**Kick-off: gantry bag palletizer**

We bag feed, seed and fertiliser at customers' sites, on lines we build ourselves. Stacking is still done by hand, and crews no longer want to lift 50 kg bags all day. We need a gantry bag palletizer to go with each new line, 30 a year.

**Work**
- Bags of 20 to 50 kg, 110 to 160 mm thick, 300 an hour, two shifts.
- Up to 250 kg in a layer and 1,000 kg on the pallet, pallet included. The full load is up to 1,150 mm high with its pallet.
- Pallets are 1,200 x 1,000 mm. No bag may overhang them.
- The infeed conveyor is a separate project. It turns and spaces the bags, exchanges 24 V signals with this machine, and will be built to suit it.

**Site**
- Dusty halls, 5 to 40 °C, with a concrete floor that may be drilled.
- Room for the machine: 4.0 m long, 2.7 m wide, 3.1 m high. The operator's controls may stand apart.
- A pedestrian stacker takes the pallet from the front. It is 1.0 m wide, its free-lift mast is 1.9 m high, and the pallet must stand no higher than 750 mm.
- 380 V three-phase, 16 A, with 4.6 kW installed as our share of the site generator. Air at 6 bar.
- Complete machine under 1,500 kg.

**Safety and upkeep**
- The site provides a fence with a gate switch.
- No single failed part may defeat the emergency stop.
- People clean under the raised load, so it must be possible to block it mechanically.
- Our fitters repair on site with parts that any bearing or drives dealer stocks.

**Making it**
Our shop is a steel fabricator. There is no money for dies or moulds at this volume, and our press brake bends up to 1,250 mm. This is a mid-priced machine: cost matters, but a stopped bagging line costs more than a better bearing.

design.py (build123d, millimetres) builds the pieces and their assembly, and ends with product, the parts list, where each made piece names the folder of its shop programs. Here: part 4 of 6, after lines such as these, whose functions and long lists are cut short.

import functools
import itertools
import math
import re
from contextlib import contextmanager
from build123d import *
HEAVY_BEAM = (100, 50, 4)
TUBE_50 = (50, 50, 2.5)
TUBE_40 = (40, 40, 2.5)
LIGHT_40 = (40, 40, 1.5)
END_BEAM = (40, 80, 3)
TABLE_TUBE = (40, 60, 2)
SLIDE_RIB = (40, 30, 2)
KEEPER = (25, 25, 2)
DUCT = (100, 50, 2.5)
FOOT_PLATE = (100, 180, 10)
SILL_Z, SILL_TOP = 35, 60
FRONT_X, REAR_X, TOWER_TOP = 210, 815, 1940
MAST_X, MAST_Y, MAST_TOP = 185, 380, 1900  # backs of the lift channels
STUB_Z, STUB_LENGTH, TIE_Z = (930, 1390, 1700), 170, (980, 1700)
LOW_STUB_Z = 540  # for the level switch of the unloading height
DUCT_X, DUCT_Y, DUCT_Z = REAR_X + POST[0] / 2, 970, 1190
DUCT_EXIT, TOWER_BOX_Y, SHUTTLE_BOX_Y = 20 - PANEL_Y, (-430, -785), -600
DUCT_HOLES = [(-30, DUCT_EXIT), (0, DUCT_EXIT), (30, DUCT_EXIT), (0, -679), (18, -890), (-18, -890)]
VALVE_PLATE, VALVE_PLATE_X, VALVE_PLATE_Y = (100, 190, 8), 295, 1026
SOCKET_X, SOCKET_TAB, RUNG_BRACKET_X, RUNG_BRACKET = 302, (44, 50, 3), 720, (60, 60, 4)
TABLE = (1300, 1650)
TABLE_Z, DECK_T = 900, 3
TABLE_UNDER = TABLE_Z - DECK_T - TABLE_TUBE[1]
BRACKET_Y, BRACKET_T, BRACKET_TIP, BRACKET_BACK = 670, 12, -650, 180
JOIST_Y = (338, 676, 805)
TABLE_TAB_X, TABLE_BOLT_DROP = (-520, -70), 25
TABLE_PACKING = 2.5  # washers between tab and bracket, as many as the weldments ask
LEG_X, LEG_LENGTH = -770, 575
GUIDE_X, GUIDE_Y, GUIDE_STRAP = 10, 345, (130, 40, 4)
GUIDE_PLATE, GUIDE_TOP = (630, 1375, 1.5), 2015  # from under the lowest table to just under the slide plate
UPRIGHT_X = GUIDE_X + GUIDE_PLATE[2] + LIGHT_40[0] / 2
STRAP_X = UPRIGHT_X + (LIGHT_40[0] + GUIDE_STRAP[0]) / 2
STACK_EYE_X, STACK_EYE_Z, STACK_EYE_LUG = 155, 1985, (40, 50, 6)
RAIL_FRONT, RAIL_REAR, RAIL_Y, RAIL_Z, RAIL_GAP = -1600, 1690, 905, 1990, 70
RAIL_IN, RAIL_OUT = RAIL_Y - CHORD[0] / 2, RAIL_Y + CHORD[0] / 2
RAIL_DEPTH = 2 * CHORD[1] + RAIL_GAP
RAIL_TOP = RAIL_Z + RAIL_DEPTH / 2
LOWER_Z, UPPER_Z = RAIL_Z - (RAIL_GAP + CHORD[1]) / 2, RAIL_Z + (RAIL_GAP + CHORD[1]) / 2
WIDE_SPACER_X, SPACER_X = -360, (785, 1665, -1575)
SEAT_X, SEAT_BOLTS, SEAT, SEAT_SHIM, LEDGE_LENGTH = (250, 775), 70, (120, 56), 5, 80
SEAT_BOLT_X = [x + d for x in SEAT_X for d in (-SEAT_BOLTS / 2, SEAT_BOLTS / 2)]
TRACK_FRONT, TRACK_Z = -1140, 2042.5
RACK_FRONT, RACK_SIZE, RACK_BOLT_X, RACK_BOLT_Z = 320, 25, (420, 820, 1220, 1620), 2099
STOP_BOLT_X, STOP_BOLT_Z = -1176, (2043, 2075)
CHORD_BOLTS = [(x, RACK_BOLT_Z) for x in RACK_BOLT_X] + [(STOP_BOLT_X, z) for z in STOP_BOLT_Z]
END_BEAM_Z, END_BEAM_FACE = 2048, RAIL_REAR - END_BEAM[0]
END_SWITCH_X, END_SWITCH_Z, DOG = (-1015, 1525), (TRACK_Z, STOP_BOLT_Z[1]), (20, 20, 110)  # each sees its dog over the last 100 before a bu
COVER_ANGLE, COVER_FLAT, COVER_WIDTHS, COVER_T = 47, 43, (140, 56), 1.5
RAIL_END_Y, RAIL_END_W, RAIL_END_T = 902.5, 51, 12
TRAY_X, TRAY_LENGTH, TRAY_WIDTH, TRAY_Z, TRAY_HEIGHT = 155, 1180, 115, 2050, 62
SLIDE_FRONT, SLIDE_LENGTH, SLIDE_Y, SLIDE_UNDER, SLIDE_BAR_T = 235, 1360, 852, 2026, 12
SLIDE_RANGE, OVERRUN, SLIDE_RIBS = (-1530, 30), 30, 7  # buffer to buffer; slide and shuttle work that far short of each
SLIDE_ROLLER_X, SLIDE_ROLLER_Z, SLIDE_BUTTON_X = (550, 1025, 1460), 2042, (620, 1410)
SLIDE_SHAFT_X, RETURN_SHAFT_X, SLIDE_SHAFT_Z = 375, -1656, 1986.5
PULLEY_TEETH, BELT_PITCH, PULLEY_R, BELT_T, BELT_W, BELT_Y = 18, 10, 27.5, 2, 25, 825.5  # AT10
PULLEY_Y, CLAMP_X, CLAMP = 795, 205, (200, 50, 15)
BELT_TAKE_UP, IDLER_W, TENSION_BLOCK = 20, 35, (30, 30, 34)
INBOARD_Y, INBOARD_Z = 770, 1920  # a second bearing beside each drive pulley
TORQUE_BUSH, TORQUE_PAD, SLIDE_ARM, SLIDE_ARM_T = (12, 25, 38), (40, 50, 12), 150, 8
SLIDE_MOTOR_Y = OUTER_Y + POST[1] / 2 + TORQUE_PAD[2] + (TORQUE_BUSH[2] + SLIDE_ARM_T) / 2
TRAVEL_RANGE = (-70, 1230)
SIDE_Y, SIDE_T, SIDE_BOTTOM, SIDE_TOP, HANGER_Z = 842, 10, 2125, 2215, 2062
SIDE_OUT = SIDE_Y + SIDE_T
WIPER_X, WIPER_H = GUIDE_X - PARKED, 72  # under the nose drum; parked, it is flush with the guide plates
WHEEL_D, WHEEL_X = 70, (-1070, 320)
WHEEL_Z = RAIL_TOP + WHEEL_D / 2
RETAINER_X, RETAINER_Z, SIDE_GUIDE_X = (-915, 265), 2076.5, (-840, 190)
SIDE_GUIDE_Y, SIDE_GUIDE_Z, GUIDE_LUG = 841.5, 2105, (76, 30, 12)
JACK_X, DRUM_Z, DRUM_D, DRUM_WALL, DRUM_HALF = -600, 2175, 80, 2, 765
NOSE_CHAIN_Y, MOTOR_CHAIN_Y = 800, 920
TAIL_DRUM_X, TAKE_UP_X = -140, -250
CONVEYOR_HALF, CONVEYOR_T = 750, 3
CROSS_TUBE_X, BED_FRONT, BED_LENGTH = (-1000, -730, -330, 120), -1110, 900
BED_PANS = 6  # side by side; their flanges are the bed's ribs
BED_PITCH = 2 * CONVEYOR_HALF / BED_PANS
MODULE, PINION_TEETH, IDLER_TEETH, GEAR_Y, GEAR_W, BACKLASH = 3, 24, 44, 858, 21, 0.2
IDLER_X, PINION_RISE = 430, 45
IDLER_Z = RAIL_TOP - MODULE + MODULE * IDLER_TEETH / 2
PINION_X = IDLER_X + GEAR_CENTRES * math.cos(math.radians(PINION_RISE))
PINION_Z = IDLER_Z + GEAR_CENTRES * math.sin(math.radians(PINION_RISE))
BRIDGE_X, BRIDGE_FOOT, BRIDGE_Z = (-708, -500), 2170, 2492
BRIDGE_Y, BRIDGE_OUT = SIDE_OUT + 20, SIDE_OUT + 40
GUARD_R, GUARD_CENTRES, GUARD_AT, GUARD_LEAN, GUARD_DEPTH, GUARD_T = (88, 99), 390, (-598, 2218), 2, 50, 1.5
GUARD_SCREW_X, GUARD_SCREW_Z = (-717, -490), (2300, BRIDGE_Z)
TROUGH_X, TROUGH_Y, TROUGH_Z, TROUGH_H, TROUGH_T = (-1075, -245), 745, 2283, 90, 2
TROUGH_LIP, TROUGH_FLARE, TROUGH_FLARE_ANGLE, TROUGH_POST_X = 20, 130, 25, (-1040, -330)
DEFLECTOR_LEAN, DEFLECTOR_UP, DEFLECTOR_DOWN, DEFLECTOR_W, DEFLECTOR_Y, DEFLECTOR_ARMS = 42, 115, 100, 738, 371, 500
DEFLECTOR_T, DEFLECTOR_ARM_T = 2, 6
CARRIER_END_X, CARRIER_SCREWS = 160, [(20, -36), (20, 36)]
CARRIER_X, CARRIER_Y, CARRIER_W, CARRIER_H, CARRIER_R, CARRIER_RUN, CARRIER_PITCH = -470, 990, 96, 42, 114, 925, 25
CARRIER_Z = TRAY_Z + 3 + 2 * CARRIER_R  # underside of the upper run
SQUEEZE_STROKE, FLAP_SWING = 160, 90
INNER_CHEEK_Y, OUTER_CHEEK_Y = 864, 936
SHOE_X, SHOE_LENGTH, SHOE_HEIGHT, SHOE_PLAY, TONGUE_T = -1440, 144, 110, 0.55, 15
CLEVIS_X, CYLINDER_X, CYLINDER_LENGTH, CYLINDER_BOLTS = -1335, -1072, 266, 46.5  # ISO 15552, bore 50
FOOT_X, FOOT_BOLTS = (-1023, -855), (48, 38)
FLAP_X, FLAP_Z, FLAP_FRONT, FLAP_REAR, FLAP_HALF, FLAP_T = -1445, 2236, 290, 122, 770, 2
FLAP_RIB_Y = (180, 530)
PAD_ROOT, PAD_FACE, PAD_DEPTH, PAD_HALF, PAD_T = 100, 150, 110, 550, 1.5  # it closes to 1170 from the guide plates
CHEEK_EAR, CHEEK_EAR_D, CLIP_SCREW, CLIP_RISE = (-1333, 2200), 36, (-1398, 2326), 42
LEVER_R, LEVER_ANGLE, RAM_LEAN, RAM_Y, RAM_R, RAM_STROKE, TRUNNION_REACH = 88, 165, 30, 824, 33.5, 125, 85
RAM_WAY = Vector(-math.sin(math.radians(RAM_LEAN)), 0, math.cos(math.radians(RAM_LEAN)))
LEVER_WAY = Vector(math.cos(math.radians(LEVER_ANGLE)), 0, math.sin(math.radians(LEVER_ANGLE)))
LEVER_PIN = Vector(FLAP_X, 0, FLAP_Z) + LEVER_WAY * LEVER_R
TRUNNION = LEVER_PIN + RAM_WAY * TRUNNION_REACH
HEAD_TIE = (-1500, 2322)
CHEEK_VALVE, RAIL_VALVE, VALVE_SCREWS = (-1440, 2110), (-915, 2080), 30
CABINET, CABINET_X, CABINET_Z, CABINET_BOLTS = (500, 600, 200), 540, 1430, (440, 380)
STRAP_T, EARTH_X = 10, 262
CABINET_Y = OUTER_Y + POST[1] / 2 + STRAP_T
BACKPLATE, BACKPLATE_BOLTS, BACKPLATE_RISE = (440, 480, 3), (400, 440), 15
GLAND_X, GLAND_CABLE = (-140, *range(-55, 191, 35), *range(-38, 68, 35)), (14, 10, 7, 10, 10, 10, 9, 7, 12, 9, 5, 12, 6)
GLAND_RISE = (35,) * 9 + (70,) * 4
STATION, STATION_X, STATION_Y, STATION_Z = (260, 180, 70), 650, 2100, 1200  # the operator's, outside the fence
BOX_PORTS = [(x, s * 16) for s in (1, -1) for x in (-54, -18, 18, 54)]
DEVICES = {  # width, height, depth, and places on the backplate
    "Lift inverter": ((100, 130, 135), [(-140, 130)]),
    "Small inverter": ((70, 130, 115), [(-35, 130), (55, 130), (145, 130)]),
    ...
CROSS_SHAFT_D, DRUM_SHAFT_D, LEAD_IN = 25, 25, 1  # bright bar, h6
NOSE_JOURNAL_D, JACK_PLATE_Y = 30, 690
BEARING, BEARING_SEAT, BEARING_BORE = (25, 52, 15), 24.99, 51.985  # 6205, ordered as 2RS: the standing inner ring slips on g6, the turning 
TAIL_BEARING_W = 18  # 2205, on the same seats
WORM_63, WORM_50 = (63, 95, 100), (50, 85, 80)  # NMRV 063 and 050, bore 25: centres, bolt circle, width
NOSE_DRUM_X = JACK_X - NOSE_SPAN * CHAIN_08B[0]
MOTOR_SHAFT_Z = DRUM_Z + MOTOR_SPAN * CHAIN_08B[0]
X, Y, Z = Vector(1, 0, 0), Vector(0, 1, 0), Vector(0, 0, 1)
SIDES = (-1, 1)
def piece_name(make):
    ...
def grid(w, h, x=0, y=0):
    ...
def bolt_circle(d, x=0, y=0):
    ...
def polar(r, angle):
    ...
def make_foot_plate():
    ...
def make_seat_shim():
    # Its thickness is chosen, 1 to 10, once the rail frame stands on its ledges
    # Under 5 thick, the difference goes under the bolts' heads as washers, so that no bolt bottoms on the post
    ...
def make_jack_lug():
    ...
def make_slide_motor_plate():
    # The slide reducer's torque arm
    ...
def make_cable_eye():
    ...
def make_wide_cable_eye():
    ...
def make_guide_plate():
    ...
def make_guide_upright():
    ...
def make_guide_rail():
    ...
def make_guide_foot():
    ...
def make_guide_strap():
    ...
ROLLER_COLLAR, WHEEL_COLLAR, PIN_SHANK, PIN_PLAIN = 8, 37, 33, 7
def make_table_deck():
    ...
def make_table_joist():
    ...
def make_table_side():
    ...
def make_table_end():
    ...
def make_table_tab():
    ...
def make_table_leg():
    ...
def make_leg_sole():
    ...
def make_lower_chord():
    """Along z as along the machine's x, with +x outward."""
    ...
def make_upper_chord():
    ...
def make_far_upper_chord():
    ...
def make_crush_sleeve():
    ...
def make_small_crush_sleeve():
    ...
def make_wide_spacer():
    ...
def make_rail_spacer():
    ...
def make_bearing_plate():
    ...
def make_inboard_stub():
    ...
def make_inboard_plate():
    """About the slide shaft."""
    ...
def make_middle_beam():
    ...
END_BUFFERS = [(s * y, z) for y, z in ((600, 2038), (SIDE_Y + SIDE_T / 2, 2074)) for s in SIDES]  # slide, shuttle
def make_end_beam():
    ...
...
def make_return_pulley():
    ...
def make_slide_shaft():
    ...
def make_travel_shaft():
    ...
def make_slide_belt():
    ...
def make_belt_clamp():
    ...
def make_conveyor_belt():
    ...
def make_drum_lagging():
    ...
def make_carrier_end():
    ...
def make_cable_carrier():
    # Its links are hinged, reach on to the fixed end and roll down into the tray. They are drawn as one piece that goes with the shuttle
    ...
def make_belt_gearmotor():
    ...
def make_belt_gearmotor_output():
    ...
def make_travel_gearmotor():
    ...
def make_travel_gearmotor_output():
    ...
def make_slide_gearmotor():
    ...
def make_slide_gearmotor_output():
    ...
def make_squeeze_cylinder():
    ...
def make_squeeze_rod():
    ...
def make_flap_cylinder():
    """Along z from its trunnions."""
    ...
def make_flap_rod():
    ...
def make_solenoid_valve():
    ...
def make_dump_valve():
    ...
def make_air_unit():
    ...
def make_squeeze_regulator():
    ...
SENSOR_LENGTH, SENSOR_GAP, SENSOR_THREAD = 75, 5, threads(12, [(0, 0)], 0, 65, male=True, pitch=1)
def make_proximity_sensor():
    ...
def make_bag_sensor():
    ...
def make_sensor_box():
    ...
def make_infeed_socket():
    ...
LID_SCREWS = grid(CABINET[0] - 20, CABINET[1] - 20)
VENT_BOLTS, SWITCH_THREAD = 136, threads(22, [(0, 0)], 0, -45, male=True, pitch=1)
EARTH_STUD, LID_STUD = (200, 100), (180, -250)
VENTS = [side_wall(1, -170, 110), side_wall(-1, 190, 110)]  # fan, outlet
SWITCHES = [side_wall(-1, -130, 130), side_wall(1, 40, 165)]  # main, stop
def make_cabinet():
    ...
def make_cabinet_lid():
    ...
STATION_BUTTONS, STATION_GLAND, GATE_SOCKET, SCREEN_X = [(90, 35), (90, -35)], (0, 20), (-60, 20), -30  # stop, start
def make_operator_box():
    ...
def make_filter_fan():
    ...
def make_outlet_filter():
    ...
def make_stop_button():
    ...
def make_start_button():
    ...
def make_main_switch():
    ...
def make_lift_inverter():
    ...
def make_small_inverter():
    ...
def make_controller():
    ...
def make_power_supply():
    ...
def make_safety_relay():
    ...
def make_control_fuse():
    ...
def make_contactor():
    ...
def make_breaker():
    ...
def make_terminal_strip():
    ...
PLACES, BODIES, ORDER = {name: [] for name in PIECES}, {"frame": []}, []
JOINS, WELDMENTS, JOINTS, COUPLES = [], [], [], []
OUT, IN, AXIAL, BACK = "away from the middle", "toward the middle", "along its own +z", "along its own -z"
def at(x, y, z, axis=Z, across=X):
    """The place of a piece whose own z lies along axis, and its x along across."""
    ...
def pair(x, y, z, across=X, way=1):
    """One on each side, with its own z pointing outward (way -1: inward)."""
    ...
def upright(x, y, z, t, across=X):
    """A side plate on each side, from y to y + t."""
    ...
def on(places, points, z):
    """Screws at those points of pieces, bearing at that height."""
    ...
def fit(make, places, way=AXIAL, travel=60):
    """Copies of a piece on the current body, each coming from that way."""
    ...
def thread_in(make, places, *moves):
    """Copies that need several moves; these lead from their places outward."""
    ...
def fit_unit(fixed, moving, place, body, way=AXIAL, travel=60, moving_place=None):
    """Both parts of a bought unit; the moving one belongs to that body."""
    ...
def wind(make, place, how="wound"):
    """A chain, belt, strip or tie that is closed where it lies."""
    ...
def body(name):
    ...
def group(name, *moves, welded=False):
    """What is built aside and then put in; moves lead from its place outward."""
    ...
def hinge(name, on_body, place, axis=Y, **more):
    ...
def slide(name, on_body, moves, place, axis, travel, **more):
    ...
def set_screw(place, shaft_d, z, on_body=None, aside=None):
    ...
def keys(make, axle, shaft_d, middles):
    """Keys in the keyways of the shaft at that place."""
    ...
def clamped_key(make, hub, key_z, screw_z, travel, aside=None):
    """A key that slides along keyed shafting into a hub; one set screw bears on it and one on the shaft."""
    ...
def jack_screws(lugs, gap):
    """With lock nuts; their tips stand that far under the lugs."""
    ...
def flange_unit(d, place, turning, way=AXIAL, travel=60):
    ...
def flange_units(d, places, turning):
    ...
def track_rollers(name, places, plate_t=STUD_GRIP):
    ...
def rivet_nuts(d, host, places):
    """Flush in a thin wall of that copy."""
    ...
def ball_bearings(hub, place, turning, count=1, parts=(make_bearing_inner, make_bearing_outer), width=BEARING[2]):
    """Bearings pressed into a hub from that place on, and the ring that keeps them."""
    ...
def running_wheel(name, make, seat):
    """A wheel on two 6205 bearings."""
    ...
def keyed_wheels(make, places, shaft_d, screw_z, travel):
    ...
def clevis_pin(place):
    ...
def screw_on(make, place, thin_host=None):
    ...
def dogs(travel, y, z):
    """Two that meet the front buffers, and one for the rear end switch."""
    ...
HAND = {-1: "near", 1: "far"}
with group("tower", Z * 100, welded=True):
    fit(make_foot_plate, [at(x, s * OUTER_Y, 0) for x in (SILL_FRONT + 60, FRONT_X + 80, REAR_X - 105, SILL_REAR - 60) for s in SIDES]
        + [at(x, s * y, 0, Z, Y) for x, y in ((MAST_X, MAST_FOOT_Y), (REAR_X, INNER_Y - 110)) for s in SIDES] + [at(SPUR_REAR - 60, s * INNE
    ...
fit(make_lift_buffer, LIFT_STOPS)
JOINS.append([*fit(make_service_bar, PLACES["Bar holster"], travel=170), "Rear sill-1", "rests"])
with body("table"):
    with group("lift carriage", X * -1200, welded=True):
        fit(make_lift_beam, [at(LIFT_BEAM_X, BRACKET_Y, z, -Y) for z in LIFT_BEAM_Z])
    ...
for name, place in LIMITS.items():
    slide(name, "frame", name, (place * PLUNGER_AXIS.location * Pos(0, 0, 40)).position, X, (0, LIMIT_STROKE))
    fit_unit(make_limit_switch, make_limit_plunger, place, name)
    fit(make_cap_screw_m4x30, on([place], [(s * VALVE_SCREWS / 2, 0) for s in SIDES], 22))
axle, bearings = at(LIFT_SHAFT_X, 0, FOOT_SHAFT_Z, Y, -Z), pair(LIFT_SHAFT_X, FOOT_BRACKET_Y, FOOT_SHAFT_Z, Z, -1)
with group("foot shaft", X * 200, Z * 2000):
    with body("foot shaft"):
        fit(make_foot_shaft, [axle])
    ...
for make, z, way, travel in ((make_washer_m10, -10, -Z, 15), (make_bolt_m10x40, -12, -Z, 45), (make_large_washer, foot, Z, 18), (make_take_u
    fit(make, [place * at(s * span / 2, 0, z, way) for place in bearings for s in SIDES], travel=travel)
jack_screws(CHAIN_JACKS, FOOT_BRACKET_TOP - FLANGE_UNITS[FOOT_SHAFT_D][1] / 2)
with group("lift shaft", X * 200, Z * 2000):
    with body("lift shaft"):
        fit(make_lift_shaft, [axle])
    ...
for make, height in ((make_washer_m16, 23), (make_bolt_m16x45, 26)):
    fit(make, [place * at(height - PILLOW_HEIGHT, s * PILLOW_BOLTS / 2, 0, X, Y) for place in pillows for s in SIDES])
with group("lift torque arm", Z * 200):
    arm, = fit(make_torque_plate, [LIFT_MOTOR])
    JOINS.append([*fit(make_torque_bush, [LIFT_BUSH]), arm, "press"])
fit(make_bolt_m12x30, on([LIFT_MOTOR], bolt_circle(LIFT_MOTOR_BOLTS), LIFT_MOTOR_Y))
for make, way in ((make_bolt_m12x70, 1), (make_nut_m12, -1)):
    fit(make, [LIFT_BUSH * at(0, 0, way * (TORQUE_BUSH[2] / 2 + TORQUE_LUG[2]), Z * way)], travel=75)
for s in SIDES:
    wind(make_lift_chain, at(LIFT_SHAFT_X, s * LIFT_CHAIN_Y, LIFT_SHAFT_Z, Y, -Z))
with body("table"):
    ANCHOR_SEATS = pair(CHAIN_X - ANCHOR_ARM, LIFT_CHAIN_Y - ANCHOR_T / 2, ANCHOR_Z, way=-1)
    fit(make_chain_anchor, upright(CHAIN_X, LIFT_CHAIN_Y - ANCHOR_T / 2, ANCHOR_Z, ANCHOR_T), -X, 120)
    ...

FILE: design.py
# ---- 4. Guide frames and table
for s in SIDES:
    feet, straps = [at(UPRIGHT_X, s * GUIDE_Y + d, SILL_TOP) for d in (-220, 220)], [at(MAST_X - 20, s * GUIDE_Y + d, MAST_TOP + HEAVY_BEAM[1]) for d in (-295, 295)]
    rivet_nuts(6, "Guide sill-1", feet)
    rivet_nuts(8, "Mast beam-1", straps)
    with group(f"{HAND[s]} guide frame", X * -20, Z * 2000, welded=True):  # TIG
        fit(make_guide_foot, [at(UPRIGHT_X, s * GUIDE_Y, SILL_TOP)])
        fit(make_guide_upright, [at(UPRIGHT_X, s * GUIDE_Y + d, SILL_TOP + 4) for d in (-295, 295)])
        fit(make_guide_rail, [at(UPRIGHT_X, s * GUIDE_Y - GUIDE_PLATE[0] / 2 + LIGHT_40[0], GUIDE_TOP - LIGHT_40[1] / 2, Y)], Z)
        fit(make_guide_strap, [Pos(STRAP_X - place.position.X, 0) * place for place in straps], X)
        fit(make_guide_plate, [at(GUIDE_X, s * GUIDE_Y, GUIDE_TOP - GUIDE_PLATE[1] / 2, X, Y)], -X)
    fit(make_cap_screw_m6x12, on(feet, [(0, 0)], 4))
    fit(make_bolt_m8x16, on(straps, [(0, 0)], 4))
with body("table"):
    JOIST_Z, RIM = TABLE_UNDER + TABLE_TUBE[1] / 2, TABLE_TUBE[0] / 2
    with group("table", Z * 100, X * -1400, welded=True):
        fit(make_table_end, [at(x, -JOIST_Y[2], JOIST_Z, Y, across) for x, across in ((RIM - TABLE[0], -X), (-RIM, X))])
        fit(make_table_joist, [at(2 * RIM - TABLE[0], k * JOIST_Y[0], JOIST_Z, X, Y) for k in range(-2, 3)], Z, 80)
        fit(make_table_side, [at(RIM - TABLE[0], s * JOIST_Y[2], JOIST_Z, X, Y * s) for s in SIDES], OUT)
        fit(make_table_tab, [place for x in TABLE_TAB_X for place in pair(x, BRACKET_Y - TABLE_PACKING, TABLE_UNDER - TABLE_BOLT_DROP, way=-1)], -Z)
        fit(make_table_leg, [at(LEG_X, s * JOIST_Y[1], TABLE_UNDER, -Z) for s in SIDES])
        fit(make_leg_sole, [at(LEG_X, s * JOIST_Y[1], TABLE_UNDER - LEG_LENGTH, -Z) for s in SIDES])
        fit(make_table_deck, [at(-TABLE[0] / 2, 0, TABLE_Z - DECK_T)])
    fit(make_washer_m12, [place for x in TABLE_TAB_X for place in pair(x, BRACKET_Y, TABLE_UNDER - TABLE_BOLT_DROP, way=-1)], -Z, 150)
    fit(make_bolt_m12x25, [place for x in TABLE_TAB_X for place in pair(x, BRACKET_Y + BRACKET_T, TABLE_UNDER - TABLE_BOLT_DROP)])

# ---- 5. The rail frame
RAIL_ENDS = [(RAIL_FRONT, -X), (RAIL_REAR, X)]
RETURN_Y = RAIL_END_Y - RAIL_END_W / 2
with group("rail frame", Z * 400, welded=True):
    fit(make_lower_chord, [at(0, s * RAIL_Y, LOWER_Z, X, Y * s) for s in SIDES])
    fit(make_crush_sleeve, [place for x in SEAT_BOLT_X for place in pair(x, RAIL_Y, LOWER_Z)])
    fit(make_wide_spacer, [at(WIDE_SPACER_X, s * RAIL_Y, RAIL_Z - RAIL_GAP / 2) for s in SIDES])
    fit(make_rail_spacer, [at(x, s * RAIL_Y, RAIL_Z - RAIL_GAP / 2) for x in SPACER_X for s in SIDES])
    fit(make_bearing_plate, [at(SLIDE_SHAFT_X + d * 110, s * (RAIL_OUT - 5) + d * 5, RAIL_Z, Y * -d, X * d) for d in SIDES for s in SIDES], Z)
    for s, make in zip(SIDES, (make_upper_chord, make_far_upper_chord)):
        fit(make, [at(0, s * RAIL_Y, UPPER_Z, X, Y)], Z)
    fit(make_small_crush_sleeve, [place for x, z in CHORD_BOLTS for place in pair(x, RAIL_Y, z)])
    fit(make_middle_beam, [at(SPACER_X[0], RAIL_IN, RAIL_Z, -Y)], Z, 200)
    fit(make_end_beam, [at(RAIL_REAR - END_BEAM[0] / 2, 0, END_BEAM_Z, -Y)], X)
    fit(make_slide_track, [at(TRACK_FRONT, s * RAIL_IN, TRACK_Z, X, Z * s) for s in SIDES], IN)
    fit(make_keeper_bar, [at(TRACK_FRONT, s * (RAIL_IN - KEEPER[0] / 2), RAIL_TOP - KEEPER[1] / 2, X, Y) for s in SIDES], IN)
    fit(make_rail_end, [at(x, s * RAIL_END_Y, RAIL_Z, axis, Y) for x, axis in RAIL_ENDS for s in SIDES])
    fit(make_return_plate, pair(RETURN_SHAFT_X, RETURN_Y, SLIDE_SHAFT_Z), -X)
    BELT_JACKS = [at(RAIL_FRONT - RAIL_END_T - 12, s * (RETURN_Y - TENSION_BLOCK[2] / 2), SLIDE_SHAFT_Z, X, Z) for s in SIDES]
    fit(make_jack_lug, BELT_JACKS, IN)
    fit(make_inboard_stub, pair(SLIDE_SHAFT_X, RAIL_IN, INBOARD_Z, way=-1))
    fit(make_inboard_plate, upright(SLIDE_SHAFT_X, INBOARD_Y - 10, SLIDE_SHAFT_Z, 10), IN)
    EYE_Y, HOSE_Z, HOME_LEAD_Z, CROSSING_X = RAIL_IN - KEEPER[0] / 2, 1883, 1935, SPACER_X[0] - (TUBE_50[0] + KEEPER[0]) / 2
    fit(make_cable_eye, [at(x, s * EYE_Y, HOSE_Z, X, Y) for x in (-700, -50, 600) for s in SIDES] + [at(x, EYE_Y, HOME_LEAD_Z, X, Y) for x in (980, 1400)], IN)
    fit(make_cable_eye, pair(CROSSING_X, 740, RAIL_Z) + [at(CROSSING_X, -10, RAIL_Z, Y)], -X)
fit(make_seat_shim, [place for x in SEAT_X for place in pair(x, RAIL_OUT, LOWER_Z)], Z, 250)
for (make, y), s in itertools.product(((make_seat_washer, RAIL_IN), (make_bolt_m16x80, RAIL_IN - 6)), SIDES):
    thread_in(make, [at(x, s * y, LOWER_Z, Y * -s) for x in SEAT_BOLT_X], Y * (s * -110), X * -150, Z * 400)
fit(make_rack, [at(0, s * (RAIL_IN - RACK_SIZE / 2), RAIL_TOP - RACK_SIZE / 2, X, Y) for s in SIDES], Z)
fit(make_carrier_tray, [at(TRAY_X, -RAIL_OUT, TRAY_Z + TRAY_HEIGHT, -X, -Z)], OUT)
fit(make_bolt_m8x70, [at(x, s * (RAIL_OUT + 2 * (s < 0 and x < TRAY_X + TRAY_LENGTH)), RACK_BOLT_Z, Y * s) for x in RACK_BOLT_X for s in SIDES], travel=80)
REAR_STOPS = [at(END_BEAM_FACE, y, z, -X, Y) for y, z in END_BUFFERS]
rivet_nuts(6, "End beam-1", REAR_STOPS)
fit(make_buffer, REAR_STOPS)

CARRIER_END = at(CARRIER_END_X, -CARRIER_Y, TRAY_Z + 2, -Y)
rivet_nuts(6, "Carrier tray-1", [CARRIER_END * at(x, 0, z, Y) for x, z in CARRIER_SCREWS])
fit(make_carrier_end, [CARRIER_END], Z, 100)
fit(make_button_screw_m6x12, [CARRIER_END * at(x, 5, z, Y) for x, z in CARRIER_SCREWS])

# ---- 6. The slide's drive, and the slide plate
SLIDE_MOTOR, hubs = at(SLIDE_SHAFT_X, SLIDE_MOTOR_Y, SLIDE_SHAFT_Z, -Y), pair(SLIDE_SHAFT_X, PULLEY_Y, SLIDE_SHAFT_Z)
bearings = [at(SLIDE_SHAFT_X, s * y, SLIDE_SHAFT_Z, Y * (s * way), X * (-s * way)) for y, way in ((RAIL_OUT, 1), (INBOARD_Y - 10, -1)) for s in SIDES]
hinge("slide shaft", "frame", (SLIDE_SHAFT_X, 0, SLIDE_SHAFT_Z))
for place in bearings:
    flange_unit(CROSS_SHAFT_D, place, "slide shaft")
with body("slide shaft"):
    DRIVE_PULLEYS = fit(make_slide_pulley, hubs, Z, 200)
    fit(make_slide_shaft, [at(SLIDE_SHAFT_X, 0, SLIDE_SHAFT_Z, Y)], travel=2000)
    for place in bearings:
        set_screw(place, CROSS_SHAFT_D, 31)
    for place in hubs:
        clamped_key(make_short_key, place, 12.5, 7, 50)
with group("slide gearmotor", Y * 160):
    arm, = fit(make_slide_motor_plate, [SLIDE_MOTOR])
    JOINS.append([*fit(make_torque_bush, [SLIDE_BUSH]), arm, "press"])
    fit_unit(make_slide_gearmotor, make_slide_gearmotor_output, SLIDE_MOTOR, "slide shaft", OUT)
    fit(make_bolt_m8x25, on([SLIDE_MOTOR], bolt_circle(WORM_50[1]), SLIDE_ARM_T))
with body("slide shaft"):
    clamped_key(make_long_key, SLIDE_MOTOR, -83.5, -109, -70)
for make, z in ((make_washer_m12, 0), (make_bolt_m12x50, 2.5)):
    fit(make, [SLIDE_BUSH * Pos(0, 0, TORQUE_BUSH[2] / 2 + z)])

SLIDE_MIDDLE = SLIDE_UNDER + SLIDE_RIB[1] / 2
CLAMPS = [at(CLAMP_X, s * BELT_Y, SLIDE_SHAFT_Z + PULLEY_R, -Z) for s in SIDES]
with body("slide plate"), group("slide plate", X * -3400):
    with group("slide frame", Z * 100, welded=True):  # TIG
        fit(make_slide_bar, [at(SLIDE_FRONT, s * (SLIDE_Y - SLIDE_BAR_T / 2), SLIDE_MIDDLE, X, Y) for s in SIDES])
        fit(make_slide_rib, [at(SLIDE_FRONT + 20 + k * (SLIDE_LENGTH - 40) / (SLIDE_RIBS - 1), SLIDE_Y - SLIDE_BAR_T, SLIDE_MIDDLE, -Y) for k in range(SLIDE_RIBS)], Z)
        fit(make_slide_dog, dogs(SLIDE_RANGE, SLIDE_Y, SLIDE_ROLLER_Z), OUT)
        fit(make_clamp_pad, [at(CLAMP_X, s * BELT_Y, SLIDE_UNDER, -Z) for s in SIDES])
        fit(make_slide_deck, [at(SLIDE_FRONT + SLIDE_LENGTH / 2, 0, SLIDE_UNDER + SLIDE_RIB[1])])
    track_rollers("slide roller", [place for x in SLIDE_ROLLER_X for place in pair(x, SLIDE_Y, SLIDE_ROLLER_Z)])
    BUTTONS = [place for x in SLIDE_BUTTON_X for place in pair(x, SLIDE_Y, SLIDE_ROLLER_Z)]
    for k in range(BUTTON_SHIMS):
        fit(make_button_washer, on(BUTTONS, [(0, 0)], k * BUTTON_SHIM))
    fit(make_slide_button, on(BUTTONS, [(0, 0)], BUTTON_SHIMS * BUTTON_SHIM))
    fit(make_cap_screw_m6x25, on(BUTTONS, [(0, 0)], BUTTON_SHIMS * BUTTON_SHIM + BUTTON_SECTION[-1][1]))

# ---- 7. The shuttle, built on a bench and rolled on from the front
hinge("tail drum", "shuttle", (TAIL_DRUM_X, 0, DRUM_Z), -Y)
hinge("jack shaft", "shuttle", (JACK_X, 0, DRUM_Z), -Y)
hinge("belt motor shaft", "shuttle", (JACK_X, -SIDE_Y, MOTOR_SHAFT_Z), -Y)
hinge("travel shaft", "shuttle", (PINION_X, 0, PINION_Z))
SLOPE = Vector(math.sin(math.radians(DEFLECTOR_LEAN)), 0, -math.cos(math.radians(DEFLECTOR_LEAN)))
KNEE = Vector(BRIDGE_X[0] - 20 - DEFLECTOR_ARM_T, 0, BRIDGE_Z + 21) - Y.cross(SLOPE) * 2 * DEFLECTOR_ARM_T
ARM_Y = [s * DEFLECTOR_Y + d * DEFLECTOR_ARMS / 2 for s in SIDES for d in SIDES]
BELT_MOTOR, TRAVEL_MOTOR = at(JACK_X, 8 - SIDE_OUT, MOTOR_SHAFT_Z, -Y), at(PINION_X, -SIDE_Y, PINION_Z, -Y)
with body("shuttle"):
    with group("shuttle", X * -2400):
        with group("shuttle frame", Z * 100, welded=True):
            fit(make_cross_tube, [at(x, SIDE_Y, DRUM_Z, -Y) for x in CROSS_TUBE_X] + [at(WIPER_X + 23, SIDE_Y, HANGER_Z + 25, -Y)])
            fit(make_shuttle_side, upright(JACK_X, SIDE_Y, DRUM_Z, SIDE_T), OUT)
            fit(make_jack_plate, [at(JACK_X, -JACK_PLATE_Y, DRUM_Z, -Y)], Z, 80)
            fit(make_wiper, [at(WIPER_X, 0, HANGER_Z + WIPER_H / 2, X, Y)], -X)
            fit(make_bed_pan, [at(BED_FRONT, (k + 1) * BED_PITCH - CONVEYOR_HALF - 1, DRUM_Z + 20, X, Z) for k in range(BED_PANS)], Z)
            fit(make_shuttle_dog, dogs(TRAVEL_RANGE, SIDE_OUT, STOP_BOLT_Z[1]), OUT)
            fit(make_side_roller_lug, [at(x, s * (SIDE_OUT - GUIDE_LUG[1] / 2), SIDE_GUIDE_Z, Z, X * s) for x in SIDE_GUIDE_X for s in SIDES], -Z)
            fit(make_take_up_lug, [at(TAKE_UP_X, s * (SIDE_OUT + 14), DRUM_Z, -X, Y) for s in SIDES], OUT)
            fit(make_trough_post, [place for x in TROUGH_POST_X for place in upright(x, SIDE_Y, SIDE_TOP + 43, 6)], Z)
            fit(make_front_bridge_post, [at(BRIDGE_X[0], s * BRIDGE_Y, BRIDGE_FOOT) for s in SIDES], OUT)
            fit(make_rear_bridge_post, [at(BRIDGE_X[1], s * BRIDGE_Y, BRIDGE_FOOT) for s in SIDES], OUT)
            fit(make_bridge_rung, [at(BRIDGE_X[0] - 20, s * BRIDGE_Y, BRIDGE_Z, X, Y) for s in SIDES], Z)
            fit(make_front_bridge_tube, [at(BRIDGE_X[0] - 40, BRIDGE_OUT, BRIDGE_Z, -Y)], -X)
            fit(make_rear_bridge_tube, [at(BRIDGE_X[1] + 40, 0, BRIDGE_Z, -Y)], X)
            fit(make_belt_motor_plate, [BELT_MOTOR], IN)
            fit(make_motor_gusset, [at(BRIDGE_X[0] + 20, 70 - BRIDGE_OUT, BRIDGE_Z + 103, -X, -Y)])
            fit(make_deflector_arm, [at(*(KNEE - SLOPE * 85 + Y * y), Y, SLOPE) for y in ARM_Y], X)
            fit(make_carrier_arm, [at(CARRIER_X + 20, -SIDE_OUT, BRIDGE_FOOT, X, Z)], OUT)
            fit(make_wide_cable_eye, [at(-60, -SIDE_Y - SIDE_T / 2, SIDE_TOP + 20, X, Z)], Z)

        for (x, end), s in itertools.product(zip(WHEEL_X, ("front", "rear")), SIDES):
            name, axle = f"{HAND[s]} {end} wheel", at(x, s * SIDE_OUT, WHEEL_Z, Y * s)
            with group(name, Y * (s * 100)):
                running_wheel(name, make_wheel, axle * Pos(0, 0, WHEEL_COLLAR))
                pin, = fit(make_wheel_pin, [axle], BACK)
                JOINS.append([*fit(make_shaft_circlip, [axle * Pos(0, 0, WHEEL_COLLAR + 2 * BEARING[2])]), pin, "snap"])
            fit(make_pin_nut, [at(x, s * SIDE_Y, WHEEL_Z, Y * -s)], travel=28)
        track_rollers("retainer", [place for x in RETAINER_X for place in pair(x, SIDE_OUT, RETAINER_Z)], SIDE_T)
        track_rollers("side guide", [at(x, s * SIDE_GUIDE_Y, SIDE_GUIDE_Z, -Z) for x in SIDE_GUIDE_X for s in SIDES])

        with body("belt drum"), group("nose drum", Z * 300):
            near, far = pair(NOSE_DRUM_X, 0, DRUM_Z, Z)
            with group("nose drum shell", Z * 100, welded=True):
                shell, = fit(make_nose_tube, [far])
                fit(make_nose_drive_stub, [near])
                fit(make_nose_stub, [far])
            JOINS.append([wind(make_drum_lagging, far), shell, "glue"])
            keys(make_short_key, near, NOSE_JOURNAL_D, NOSE_KEYWAY[:1])
            NOSE_SPROCKET, = keyed_wheels(make_nose_sprocket, [at(NOSE_DRUM_X, -NOSE_CHAIN_Y, DRUM_Z, -Y, Z)], NOSE_JOURNAL_D, -16.8, 140)
        flange_units(25, pair(NOSE_DRUM_X, SIDE_OUT, DRUM_Z), "belt drum")

        with body("jack shaft"):
            axle, inner, outer = (at(JACK_X, -y, DRUM_Z, -Y, -Z) for y in (0, NOSE_CHAIN_Y, MOTOR_CHAIN_Y))
            JACK_SPROCKET, = fit(make_belt_sprocket, [inner], -Z, 150)
            with group("jack shaft", Y * -300):
                fit(make_jack_shaft, [axle])
                keys(make_short_key, axle, 25, NOSE_KEYWAY[:1])
            set_screw(inner, 25, -16.8)
        flange_units(25, [at(JACK_X, -SIDE_OUT, DRUM_Z, -Y), at(JACK_X, -JACK_PLATE_Y, DRUM_Z, Y)], "jack shaft")
        with body("jack shaft"):
            keys(make_short_key, axle, 25, GUARD_KEYWAY[:1])
            GUARDED_SPROCKET, = keyed_wheels(make_belt_sprocket, [outer], 25, -16.8, 60)
        fit_unit(make_belt_gearmotor, make_belt_gearmotor_output, BELT_MOTOR, "belt motor shaft", IN, 150, BELT_MOTOR * Rot(0, 0, 90))
        fit(make_bolt_m8x25, on([BELT_MOTOR], bolt_circle(WORM_63[1]), 8))
        with body("belt motor shaft"):
            keys(make_short_key, at(JACK_X, 0, MOTOR_SHAFT_Z, -Y, Z), 25, GUARD_KEYWAY[:1])
            MOTOR_SPROCKET, = keyed_wheels(make_belt_sprocket, [at(JACK_X, -MOTOR_CHAIN_Y, MOTOR_SHAFT_Z, -Y, Z)], 25, -16.8, 60)
        wind(make_motor_chain, at(JACK_X, -MOTOR_CHAIN_Y, DRUM_Z, -Y, Z))
        wind(make_nose_chain, at(NOSE_DRUM_X, -NOSE_CHAIN_Y, DRUM_Z, -Y))

        COLLARS = pair(TAIL_DRUM_X, DRUM_HALF - 1, DRUM_Z, -X)
        with group("tail drum", Z * 300):
            with body("tail drum"), group("tail drum shell", Z * 100, welded=True):
                fit(make_drum_tube, [at(TAIL_DRUM_X, 0, DRUM_Z, Y)])
                hubs = fit(make_drum_hub, pair(TAIL_DRUM_X, DRUM_HALF - TAIL_BEARING_W - 7, DRUM_Z))
            for hub, seat in zip(hubs, pair(TAIL_DRUM_X, DRUM_HALF - TAIL_BEARING_W - 3, DRUM_Z)):
                ball_bearings(hub, seat, "tail drum", 1, (make_tail_bearing_inner, make_tail_bearing_outer), TAIL_BEARING_W)
            fit(make_support_washer, on(COLLARS, [(0, 0)], -2))
            fit(make_set_collar, COLLARS)
        fit(make_tail_shaft, [at(TAIL_DRUM_X, 0, DRUM_Z, Y)], travel=1800)
        fit(make_collar_screw, [place * at(22.5, 0, 8, X, Z) for place in COLLARS], travel=15)
        wind(make_conveyor_belt, at(NOSE_DRUM_X, 0, DRUM_Z, -Y))
        fit(make_take_up_nut, [at(TAKE_UP_X, s * (SIDE_OUT + 14), DRUM_Z, X, Z) for s in SIDES], OUT)
        fit(make_bolt_m10x130, [at(TAKE_UP_X - 8, s * (SIDE_OUT + 14), DRUM_Z, -X, Z) for s in SIDES], travel=135)  # 700 N each: the lagged drum then passes 920 N

        fit_unit(make_travel_gearmotor, make_travel_gearmotor_output, TRAVEL_MOTOR, "travel shaft", Z, 200, TRAVEL_MOTOR * Rot(0, 0, 90))
        fit(make_bolt_m8x25, on([TRAVEL_MOTOR], bolt_circle(WORM_63[1]), SIDE_T))
        FAR_BEARING = at(PINION_X, SIDE_Y, PINION_Z, -Y, -X)
        flange_unit(CROSS_SHAFT_D, FAR_BEARING, "travel shaft")
        with body("travel shaft"):
            fit(make_travel_shaft, [at(PINION_X, 0, PINION_Z, Y, Z)], travel=1800)
            set_screw(FAR_BEARING, CROSS_SHAFT_D, 31)
            clamped_key(make_long_key, TRAVEL_MOTOR * Rot(0, 0, 90), -103.5, -129, -70)

        for s in SIDES:
            with group(f"{HAND[s]} trough side", Y * (s * -130), X * -1100, welded=True):
                fit(make_trough_side, [at(TROUGH_X[1], s * TROUGH_Y, TROUGH_Z, Z * -s, -X)])
                fit(make_trough_stay, [at(x, s * SIDE_Y, TROUGH_Z, Y * s) for x in TROUGH_POST_X])
        fit(make_bolt_m10x25, [place for x in TROUGH_POST_X for place in pair(x, SIDE_Y + 6, TROUGH_Z)])
        fit(make_deflector, [at(*(KNEE + SLOPE * DEFLECTOR_DOWN + Y * (s * DEFLECTOR_Y)), Y, -SLOPE) for s in SIDES], -SLOPE, 320)
        fit(make_button_screw_m6x10, [at(*(KNEE - SLOPE * d + Y * y), SLOPE.cross(Y), Y) * Pos(0, 0, DEFLECTOR_T) for d in DEFLECTOR_SCREWS for y in ARM_Y], travel=20)
        GUARD = Pos(GUARD_AT[0], -BRIDGE_OUT - 3, GUARD_AT[1]) * Rot(0, -GUARD_LEAN, 0) * at(0, 0, 0, -Y, Z)
        for host, x in zip(("Front bridge post-1", "Rear bridge post-1"), GUARD_SCREW_X):
            rivet_nuts(6, host, [at(x, -BRIDGE_OUT, GUARD_SCREW_Z[0], -Y)])
        rivet_nuts(6, "Bridge rung-1", [at(x, -BRIDGE_OUT, BRIDGE_Z, -Y) for x in GUARD_SCREW_X])
        with group("chain guard", Y * -100, welded=True):
            fit(make_guard_rim, [GUARD])
            fit(make_guard_tab, [at(x - s * 12, -BRIDGE_OUT, z, -Y, X * -s) for s, x in zip(SIDES, GUARD_SCREW_X) for z in GUARD_SCREW_Z], IN)
            fit(make_guard_face, [GUARD * Pos(0, 0, GUARD_DEPTH)])
        fit(make_button_screw_m6x10, [at(x, -BRIDGE_OUT - 3, z, -Y) for x in GUARD_SCREW_X for z in GUARD_SCREW_Z])

    for s in SIDES:
        name, axle = f"{HAND[s]} idler gear", at(IDLER_X, s * SIDE_OUT, IDLER_Z, Y * s)
        hinge(name, "shuttle", (IDLER_X, s * (GEAR_Y + 10), IDLER_Z))
        with group(name, Z * 8, Y * (s * 100)):
            with body(name):
                gear, = fit(make_idler_gear, [axle * Pos(0, 0, GEAR_Y - SIDE_OUT)])
            ball_bearings(gear, axle * Pos(0, 0, 8), name)
            fit(make_gear_bush, [axle], BACK)
        thread_in(make_gear_nut, [axle * at(0, 0, -SIDE_T, -Z)], X * -150, Y * (s * -400), Z * 300)
        fit(make_washer_m16, [axle * Pos(0, 0, 23)])
        fit(make_bolt_m16x55, [axle * Pos(0, 0, 26)])
    with body("travel shaft"):
        for place in pair(PINION_X, GEAR_Y, PINION_Z, Z):
            fit(make_pinion, [place])
            clamped_key(make_short_key, place, 24, 29, 30, aside=Plane(place).z_dir * 300)
    CARRIER = at(CARRIER_X, -CARRIER_Y, CARRIER_Z, -Y)
    fit(make_cable_carrier, [CARRIER], Z, 300)
    fit(make_button_screw_m6x12, [CARRIER * at(x, 5, z, Y) for x, z in CARRIER_SCREWS])
for s in SIDES:
    with group(f"{HAND[s]} stop block", X * -20, Z * -30, Y * (s * -60)):
        fit(make_stop_block, [at(TRACK_FRONT - 25, s * (RAIL_IN - 12.5), sum(STOP_BOLT_Z) / 2 + s * 30, Z * -s)])
        fit(make_buffer, [at(TRACK_FRONT, s * (RAIL_IN - 14.5), z, X, Y) for z in STOP_BOLT_Z])
fit(make_bolt_m8x70, [place for z in STOP_BOLT_Z for place in pair(STOP_BOLT_X, RAIL_OUT, z)], travel=80)

# ---- 8. The slide's belts
for s, place in zip(SIDES, pair(RETURN_SHAFT_X, BELT_Y, SLIDE_SHAFT_Z)):
    name = f"{HAND[s]} return pulley"
    hinge(name, "frame", place.position)
    with group(name, Y * (s * -80)):
        fit(make_tension_block, [place * Pos(0, 0, IDLER_W / 2)])
        fit_unit(make_return_bearing, make_return_pulley, place, name, BACK)
        fit(make_bolt_m12x100, [place * at(0, 0, -IDLER_W / 2, -Z)], travel=110)
for make, y in ((make_washer_m12, 10), (make_nut_m12, 12.5)):
    fit(make, pair(RETURN_SHAFT_X, RETURN_Y + y, SLIDE_SHAFT_Z))
jack_screws(BELT_JACKS, BELT_JACKS[0].position.X - RETURN_SHAFT_X - TENSION_BLOCK[0] / 2)  # 750 N in each run
for s in SIDES:
    wind(make_slide_belt, at(RETURN_SHAFT_X, s * BELT_Y, SLIDE_SHAFT_Z, -Y))
with body("slide plate"):
    for s, place in zip(SIDES, CLAMPS):
        thread_in(make_belt_clamp, [place], Y * (s * -80), Z * -100, X * -700)
        thread_in(make_cap_screw_m8x25, on([place], CLAMP_SCREWS, CLAMP[2]), Z * -27, Y * (s * -80), Z * -70, X * -700)

# ---- 9. Head and flap
for s in SIDES:
    barrel = at(CYLINDER_X, s * RAIL_Y, RAIL_Z, X, Z)
    rod = f"{HAND[s]} squeeze rod"
    slide(rod, "frame", rod, barrel.position, X, (0, SQUEEZE_STROKE))
    seats = on([at(x, s * RAIL_OUT, LOWER_Z, Y * s) for x in FOOT_X], grid(*FOOT_BOLTS), 0)
    rivet_nuts(6, f"Lower chord-{SIDES.index(s) + 1}", seats)
    with group(f"{HAND[s]} squeeze cylinder", Y * (s * 150)):
        fit_unit(make_squeeze_cylinder, make_squeeze_rod, barrel, rod, moving_place=at(CLEVIS_X, s * RAIL_Y, RAIL_Z, X, Z))
        for end, foot, x in zip(SIDES, FOOT_X, (CYLINDER_X - 3, CYLINDER_X + CYLINDER_LENGTH + 3)):
            with group(f"{HAND[s]} {'front' if end < 0 else 'rear'} cylinder foot", X * (end * 420), welded=True):
                fit(make_foot_base, [at(foot, s * RAIL_OUT, LOWER_Z, Y * s)])
                fit(make_foot_flange, [at(x - s * 3, s * RAIL_Y, RAIL_Z, X * s, Y * s)], OUT)
            fit(make_cap_screw_m8x20, on([at(x, s * RAIL_Y, RAIL_Z, X * end, Z)], grid(CYLINDER_BOLTS, CYLINDER_BOLTS), 3), travel=30)
        with body("head"):
            fit(make_tongue, [at(SHOE_X, s * (RAIL_Y - TONGUE_T / 2), RAIL_Z, Y * s)], -X)
        with body(rod):
            clevis_pin(at(CLEVIS_X, s * RAIL_Y, RAIL_Z, Y * s))
    fit(make_cap_screw_m6x12, on(seats, [(0, 0)], 6))
with body("head"):
    for make, *places in zip((make_head_shoe, make_floating_shoe), pair(SHOE_X, INNER_CHEEK_Y + 10, RAIL_Z), pair(SHOE_X, OUTER_CHEEK_Y, RAIL_Z, way=-1)):
        fit(make, places, BACK, 26)
    with group("head", Z * 600):
        with group("head frame", Z * 100, welded=True):
            fit(make_head_tie, [at(HEAD_TIE[0], -INNER_CHEEK_Y, HEAD_TIE[1], Y)])
            fit(make_trunnion_plate, upright(TRUNNION.X, RAM_Y - 50, TRUNNION.Z, 10), OUT, 120)
            fit(make_inner_cheek, upright(FLAP_X, INNER_CHEEK_Y, FLAP_Z, 10), OUT)
        with body("flap"), group("flap", X * 450, welded=True):
            fit(make_flap_shaft, [at(FLAP_X, 0, FLAP_Z, Y)])
            fit(make_flap_rib, [place for y in FLAP_RIB_Y for place in upright(FLAP_X, y, FLAP_Z, 5)], Z)
            fit(make_flap_lever, upright(FLAP_X, RAM_Y - TONGUE_T / 2, FLAP_Z, TONGUE_T, LEVER_WAY), OUT, 120)
            fit(make_flap_sheet, [at(FLAP_X + (FLAP_REAR - FLAP_FRONT) / 2, 0, FLAP_Z - 12.5, -Z)])
            fit(make_flap_lip, [at(FLAP_X - FLAP_FRONT + 5, 0, FLAP_Z - 5.5, Y)], Z)
            fit(make_flap_pad, [at(FLAP_X - PAD_ROOT, 0, FLAP_Z - 12.5 - FLAP_T, Y, -Z)], -Z)
        flange_units(25, pair(FLAP_X, INNER_CHEEK_Y + 10, FLAP_Z, Z), "flap")
        for s in SIDES:
            barrel, rod, side = f"{HAND[s]} flap cylinder", f"{HAND[s]} flap rod", Y * (s * RAM_Y)
            hinge(barrel, "head", TRUNNION + side, range=[-15, 15])  # it swings freely on its trunnions, led by the lever
            slide(rod, barrel, rod, TRUNNION + side, -RAM_WAY, (0, RAM_STROKE))
            with body(barrel):
                fit_unit(make_flap_cylinder, make_flap_rod, at(*(TRUNNION + side), RAM_WAY, Y.cross(RAM_WAY)), rod, travel=150,
                         moving_place=at(*(LEVER_PIN + side), RAM_WAY, Y.cross(RAM_WAY)))
                fit(make_trunnion_screw, [at(*(TRUNNION + side + Y * (d * 39.5)), Y * d) for d in SIDES], travel=35)
            with body(rod):
                clevis_pin(at(*(LEVER_PIN + side), Y * s))
    fit(make_shoe_sleeve, [place for x, z in CHEEK_BOLTS for place in pair(x, RAIL_Y, z)], travel=70)
    fit(make_outer_cheek, upright(FLAP_X, OUTER_CHEEK_Y, FLAP_Z, 8), OUT)
    fit(make_bolt_m10x80, [place for x, z in CHEEK_BOLTS for place in pair(x, OUTER_CHEEK_Y + 8, z)], travel=90)
    screw_on(make_solenoid_valve, at(CHEEK_VALVE[0], -OUTER_CHEEK_Y - 8, CHEEK_VALVE[1], -Y))
    CLIP = at(CLIP_SCREW[0], -OUTER_CHEEK_Y - 8, CLIP_SCREW[1], -Y)
    fit(make_conduit_clip, [CLIP])
    fit(make_cap_screw_m4x8, [CLIP * Pos(0, 0, 1.5)])

# ---- 10. Valves, sensors, cabinet and covers
screw_on(make_solenoid_valve, at(RAIL_VALVE[0], -RAIL_OUT, RAIL_VALVE[1], -Y), "Upper chord-1")
screw_on(make_dump_valve, VALVE_BOARD * Pos(0, -45, VALVE_PLATE[2]))
screw_on(make_dump_valve, SECOND_DUMP)
AIR_UNIT = VALVE_BOARD * at(0, 80, 0, -Z, -X)
thread_in(make_air_unit, [AIR_UNIT], X * 200, Y * -200)
fit(make_cap_screw_m4x8, on([AIR_UNIT], [(s * VALVE_SCREWS / 2, 0) for s in SIDES], 3))
REGULATOR = VALVE_BOARD * at(0, -78, 0, -Z, -X)
thread_in(make_squeeze_regulator, [REGULATOR], X * 200, Y * -200)
thread_in(make_cap_screw_m4x30, on([REGULATOR], [(s * VALVE_SCREWS / 2, 0) for s in SIDES], 22), Y * 70, X * 200, Y * -300)
LEVEL_SWITCHES = [at(BRACKET_BACK + SENSOR_GAP - 1, -JOIST_Y[1], z, X, Z) for z in (LOW_STUB_Z, *STUB_Z)]  # closer, as the bracket's edge is narrow
END_SWITCHES = [at(x, SLIDE_Y + DOG[0] + SENSOR_GAP, z, Y) for x in END_SWITCH_X for z in END_SWITCH_Z]
STACK_EYE = at(STACK_EYE_X - 20, 0, STACK_EYE_Z, X, Z)  # it looks between the guide plates; the table sinks until it sees no bag
fit(make_proximity_sensor, LEVEL_SWITCHES + END_SWITCHES)
fit(make_bag_sensor, [STACK_EYE], travel=35)
thread_in(make_sensor_nut, on(LEVEL_SWITCHES, [(0, 0)], FRONT_X + TUBE_40[0] / 2 - LEVEL_SWITCHES[0].position.X), X * 200, Y * -100, X * 1500)
fit(make_sensor_nut, on(END_SWITCHES, [(0, 0)], RAIL_OUT - END_SWITCHES[0].position.Y) + [STACK_EYE * Pos(0, 0, 20 + STACK_EYE_LUG[2])])
fit(make_infeed_socket, [SOCKET])
fit(make_switch_nut, [SOCKET * at(0, 0, -SOCKET_TAB[2], -Z)], travel=25)
JOINS.extend([copy, "Cable duct-1", "snap"] for copy in fit(make_grommet, [at(DUCT_X, y, DUCT_Z + z, X, Z) for z, y in DUCT_HOLES]))
AXIS_BOX, HEAD_BOX = (at(DUCT_X + DUCT[2], y, DUCT_Z, X, Y) for y in TOWER_BOX_Y)
SHUTTLE_BOX = at(BRIDGE_X[1] + 40, SHUTTLE_BOX_Y, BRIDGE_Z + 20, Z, Y)
for place in (AXIS_BOX, HEAD_BOX):
    screw_on(make_sensor_box, place, "Cable duct-1")
with body("shuttle"):
    screw_on(make_sensor_box, SHUTTLE_BOX, "Rear bridge tube-1")
    fit(make_bag_sensor, [at(BRIDGE_X[1] + 40, 0, BRIDGE_Z - 27)])
    fit(make_sensor_nut, [at(BRIDGE_X[1] + 40, 0, BRIDGE_Z + 20)])

BOX = at(CABINET_X, CABINET_Y, CABINET_Z, Y, -X)
PANEL, LID = BOX * Pos(0, 0, BACKPLATE_RISE + BACKPLATE[2]), BOX * Pos(0, 0, CABINET[2])
fit(make_cabinet, [BOX])
EARTH_POINT = at(EARTH_X, CABINET_Y, CABINET_Z - CABINET_BOLTS[1] / 2, Y, -X)
fit(make_earth_lug, [EARTH_POINT])
fit(make_bolt_m8x12, on([BOX], grid(*CABINET_BOLTS), 1.5) + on([EARTH_POINT], [(0, 0)], 1.5))
fit(make_backplate, [BOX * Pos(0, 0, BACKPLATE_RISE)], travel=220)
fit(make_cap_screw_m6x12, on([PANEL], grid(*BACKPLATE_BOLTS), 0))

for make in (make_lift_inverter, make_small_inverter, make_controller, make_power_supply, make_safety_relay, make_control_fuse, make_contactor, make_breaker, make_terminal_strip):
    fit(make, on([PANEL], DEVICES[piece_name(make)][1], 0), travel=220)
fit(make_cap_screw_m4x8, on([PANEL], [point for name in DEVICES for point in device_screws(name)], 3))
for make, wall in zip((make_main_switch, make_stop_button), SWITCHES):
    fit(make, [BOX * wall.location])
    thread_in(make_switch_nut, [BOX * wall.location * at(0, 0, -1.5, -Z)], X * (wall.z_dir.X * 56), Y * 150)
for make, wall in zip((make_filter_fan, make_outlet_filter), VENTS):
    fit(make, [BOX * wall.location])
    fit(make_cap_screw_m4x8, on([BOX * wall.location], grid(VENT_BOLTS, VENT_BOLTS), 3))
fit(make_cabinet_lid, [LID])
fit(make_button_screw_m6x10, on([LID], LID_SCREWS, 1.5))
DESK = at(STATION_X, STATION_Y + LIGHT_40[1] / 2 + 3, STATION_Z, Y, -X)
with group("operator station", Y * 300):
    with group("station stand", Z * 100, welded=True):
        fit(make_foot_plate, [at(STATION_X, STATION_Y, 0)])
        fit(make_station_post, [at(STATION_X, STATION_Y, FOOT_PLATE[2])])
        fit(make_station_plate, [DESK * Pos(0, 0, -3)])
    with group("operator box", Y * 100):
        fit(make_operator_box, [DESK])
        for make, place in zip((make_stop_button, make_start_button), on([DESK], STATION_BUTTONS, STATION[2])):
            fit(make, [place])
            fit(make_switch_nut, [place * at(0, 0, -1.5, -Z)], travel=80)
    fit(make_button_screw_m6x12, [DESK * at(*point, -3, -Z) for point in STATION_SCREWS])
for name, make in (("Cable eye", make_eye_liner), ("Wide cable eye", make_wide_eye_liner)):
    for k, place in enumerate(PLACES[name], 1):
        with body("shuttle" if f"{name}-{k}" in BODIES["shuttle"] else "frame"):
            JOINS.append([wind(make, place), f"{name}-{k}", "glue"])
for x, way in CONDUIT_TIES:
    JOINS.append([wind(make_cable_tie, at(x, -RAIL_Y, LOWER_Z, X * -way, -Y), "tied"), "Lower chord-1", "tie"])

for ((x, way), width, make), s in itertools.product(zip(RAIL_ENDS, COVER_WIDTHS, (make_cover_rim, make_rear_cover_rim)), SIDES):
    back = at(x, s * (RAIL_OUT - width), RAIL_Z, Y * s, way)
    with group(f"{HAND[s]} {'front' if x < 0 else 'rear'} cover", way * 150, welded=True):
        fit(make, [back * Pos(0, -RAIL_DEPTH / 2, COVER_T)])
        fit(make_cover_face, [back * Pos(0, 0, width - COVER_T)])
        fit(make_cover_face, [back], BACK)
    fit(make_button_screw_m5x10, [at(x + way.X * RAIL_END_T / 2, s * RAIL_END_Y, RAIL_Z + d * RAIL_DEPTH / 2, Z * d) for d in SIDES])

# ======================================================================== Cables and hoses
CABLES = []
LEAD, TRAILING_LEAD, HOSE, CYLINDER_HOSE = "black rubber", "#a9aba8 plastic", "#202226 plastic", "#dcc6c4 plastic"


def with_bodies(points):
    """A body's name among the points holds for those that follow it."""
    current = "frame"
    for point in points:
        if isinstance(point, str):
            current = point
        else:
            yield current, Vector(point)


def run(d, *points, finish=LEAD):
    """A cable in straight runs, with bends of up to four diameters' radius."""
    names, spots = zip(*with_bodies(points))
    through = []
    for k, (a, b) in enumerate(itertools.pairwise(spots)):
        way, first, last = (b - a).normalized(), k == 0, k == len(spots) - 2
        bend = min(4 * d, (b - a).length / (1 if first or last else 2) - 1)
        through += [[names[k], list(a + way * (0 if first else bend)), list(way)], [names[k + 1], list(b - way * (0 if last else bend)), list(way)]]
    CABLES.append({"d": d, "finish": finish, "through": through})


def drape(d, *points, finish=LEAD):
    """A cable that hangs in a curve."""
    names, spots = zip(*with_bodies(points))
    ways = [(spots[min(k + 1, len(spots) - 1)] - spots[max(k - 1, 0)]).normalized() for k in range(len(spots))]
    CABLES.append({"d": d, "finish": finish, "through": [[name, list(spot), list(way)] for name, spot, way in zip(names, spots, ways)]})


def spot(place, *point):
    return (place * Pos(*point)).position


def in_box(*points):
    return [spot(BOX, *point) for point in points]


def from_cabinet(gland, z):
    """From the terminals through a gland down to that height."""
    x, rise = GLAND_X[gland], GLAND_RISE[gland]
    inside = in_box((x, -192.5, rise)) if rise == GLAND_RISE[0] else in_box((x, -192.5, 42), (x, -220, 42), (x, -265, rise))
    return *inside, Vector(inside[-1].X, inside[-1].Y, z)


def from_port(box, port, way):
    """From a socket of a sensor box to over one of its ends."""
    x, y = BOX_PORTS[port]
    return spot(box, x, y, 20), spot(box, x, y, 32), spot(box, way * 80, y + 5 * (port % 4 - 1.5), 31)


def through_duct(hole, k, x):
    """As one of six leads through a grommet, and forward to that x."""
    (z, y), shift = DUCT_HOLES[hole], polar(5.5, 60 * k)
    return (DUCT_X + 25, y + shift.X, DUCT_Z + z + shift.Y), (x, y + shift.X, DUCT_Z + z + shift.Y)


def wire(a, b, offset=0, copy=0, source=-1):
    """In the cabinet, from the top of one device to the bottom of a higher one, or to the top of any other."""
    (size_a, sources), (size_b, places) = DEVICES[a], DEVICES[b]
    (xa, ya), (xb, yb) = sources[source], places[copy]
    start, end, lane = ya + size_a[1] / 2, yb - size_b[1] / 2, 30 + offset
    middle = [(x, (start + end) / 2 if yb > ya else start + 25, lane) for x in (xa, xb) if xa != xb]
    run(3, *[spot(PANEL, *p) for p in [(xa, start, lane), *middle, (xb, end if yb > ya else yb + size_b[1] / 2, lane)]])


GLAND_Y, OUTER_GLAND_Y, DUCT_LANE = CABINET_Y + GLAND_RISE[0], CABINET_Y + GLAND_RISE[-1], DUCT_X + 42
MAINS_X, EARTH = spot(BOX, GLAND_X[0], 0, 0).X, "#9bb52c plastic"
run(14, (MAINS_X, 1400, 8), (MAINS_X, GLAND_Y + 15, 8), (MAINS_X, GLAND_Y, 1000), *in_box((GLAND_X[0], -255, GLAND_RISE[0]), (GLAND_X[0], -255, 130), (GLAND_X[0], -130, 130), (-195, -130, 130)))  # mains, to the main switch
run(7, *in_box((-195, -136, 124), (-165, -136, 124), (-165, -240, 124), (-160, -240, 60), (-160, -210, 60)))  # and on to the breaker
run(4, *in_box((GLAND_X[0], -298, GLAND_RISE[0]), (GLAND_X[0], -270, GLAND_RISE[0]), (-80, -255, 45), (-80, -192.5, 45)), finish=EARTH)  # its earth core, to the terminals
run(4, *in_box((195, -192.5, 45), (195, -240, 45), (EARTH_STUD[0], -240, EARTH_STUD[1]), (EARTH_STUD[0], -286, EARTH_STUD[1])), finish=EARTH)  # cabinet
drape(4, *in_box((EARTH_STUD[0], -286, EARTH_STUD[1]), (170, -265, 105), (20, -260, 115), (0, -255, 140), (20, -250, 160), (160, -250, 165), (*LID_STUD, CABINET[2] - 12)), finish=EARTH)  # lid, with slack
run(4, *in_box((EARTH_STUD[0], -312, EARTH_STUD[1]), (EARTH_STUD[0], -345, EARTH_STUD[1])), spot(EARTH_POINT, 0, -155, 3), spot(EARTH_POINT, 0, -22, 3), finish=EARTH)  # tower
for link in (("Breaker", "Contactor"), ("Breaker", "Power supply", 8), ("Power supply", "Control fuse", -10), ("Control fuse", "Controller", 12), ("Control fuse", "Safety relay", 16),
             ("Contactor", "Contactor", -6, 1, 0), ("Contactor", "Lift inverter"), ("Controller", "Lift inverter", 6), ("Terminal strip", "Controller", -8),
             ("Terminal strip", "Safety relay", -4), ("Safety relay", "Controller", 20), ("Safety relay", "Lift inverter", 32)):
    wire(*link)
for k in range(2):
    wire("Safety relay", "Contactor", 22 + 4 * k, k)  # coil and mirror contact
for k in range(3):
    wire("Contactor", "Small inverter", -5 - 4 * k, k)
    wire("Controller", "Small inverter", 16 + 4 * k, k)
    wire("Safety relay", "Small inverter", 36 + 4 * k, k)  # safe torque off
for (x, _), lane in zip(DEVICES["Lift inverter"][1] + DEVICES["Small inverter"][1], (0, 7, 14, 21)):  # inverter outputs
    run(5, *[spot(PANEL, *p) for p in ((x + 20, 65, 12), (x + 20, 50 - abs(x) / 10, 12), (lane, 50 - abs(x) / 10, 12), (lane, -147.5, 12))])
RELAY_TOP = spot(PANEL, *DEVICES["Safety relay"][1][0], DEVICES["Safety relay"][0][2])
run(4, *in_box((205, 40, 165)), RELAY_TOP + Vector(0, 37, 80), RELAY_TOP + Y * 37, RELAY_TOP)  # the cabinet's stop button
run(4, *in_box((160, -170, 63), (160, -170, 110), (212, -170, 110)))  # fan
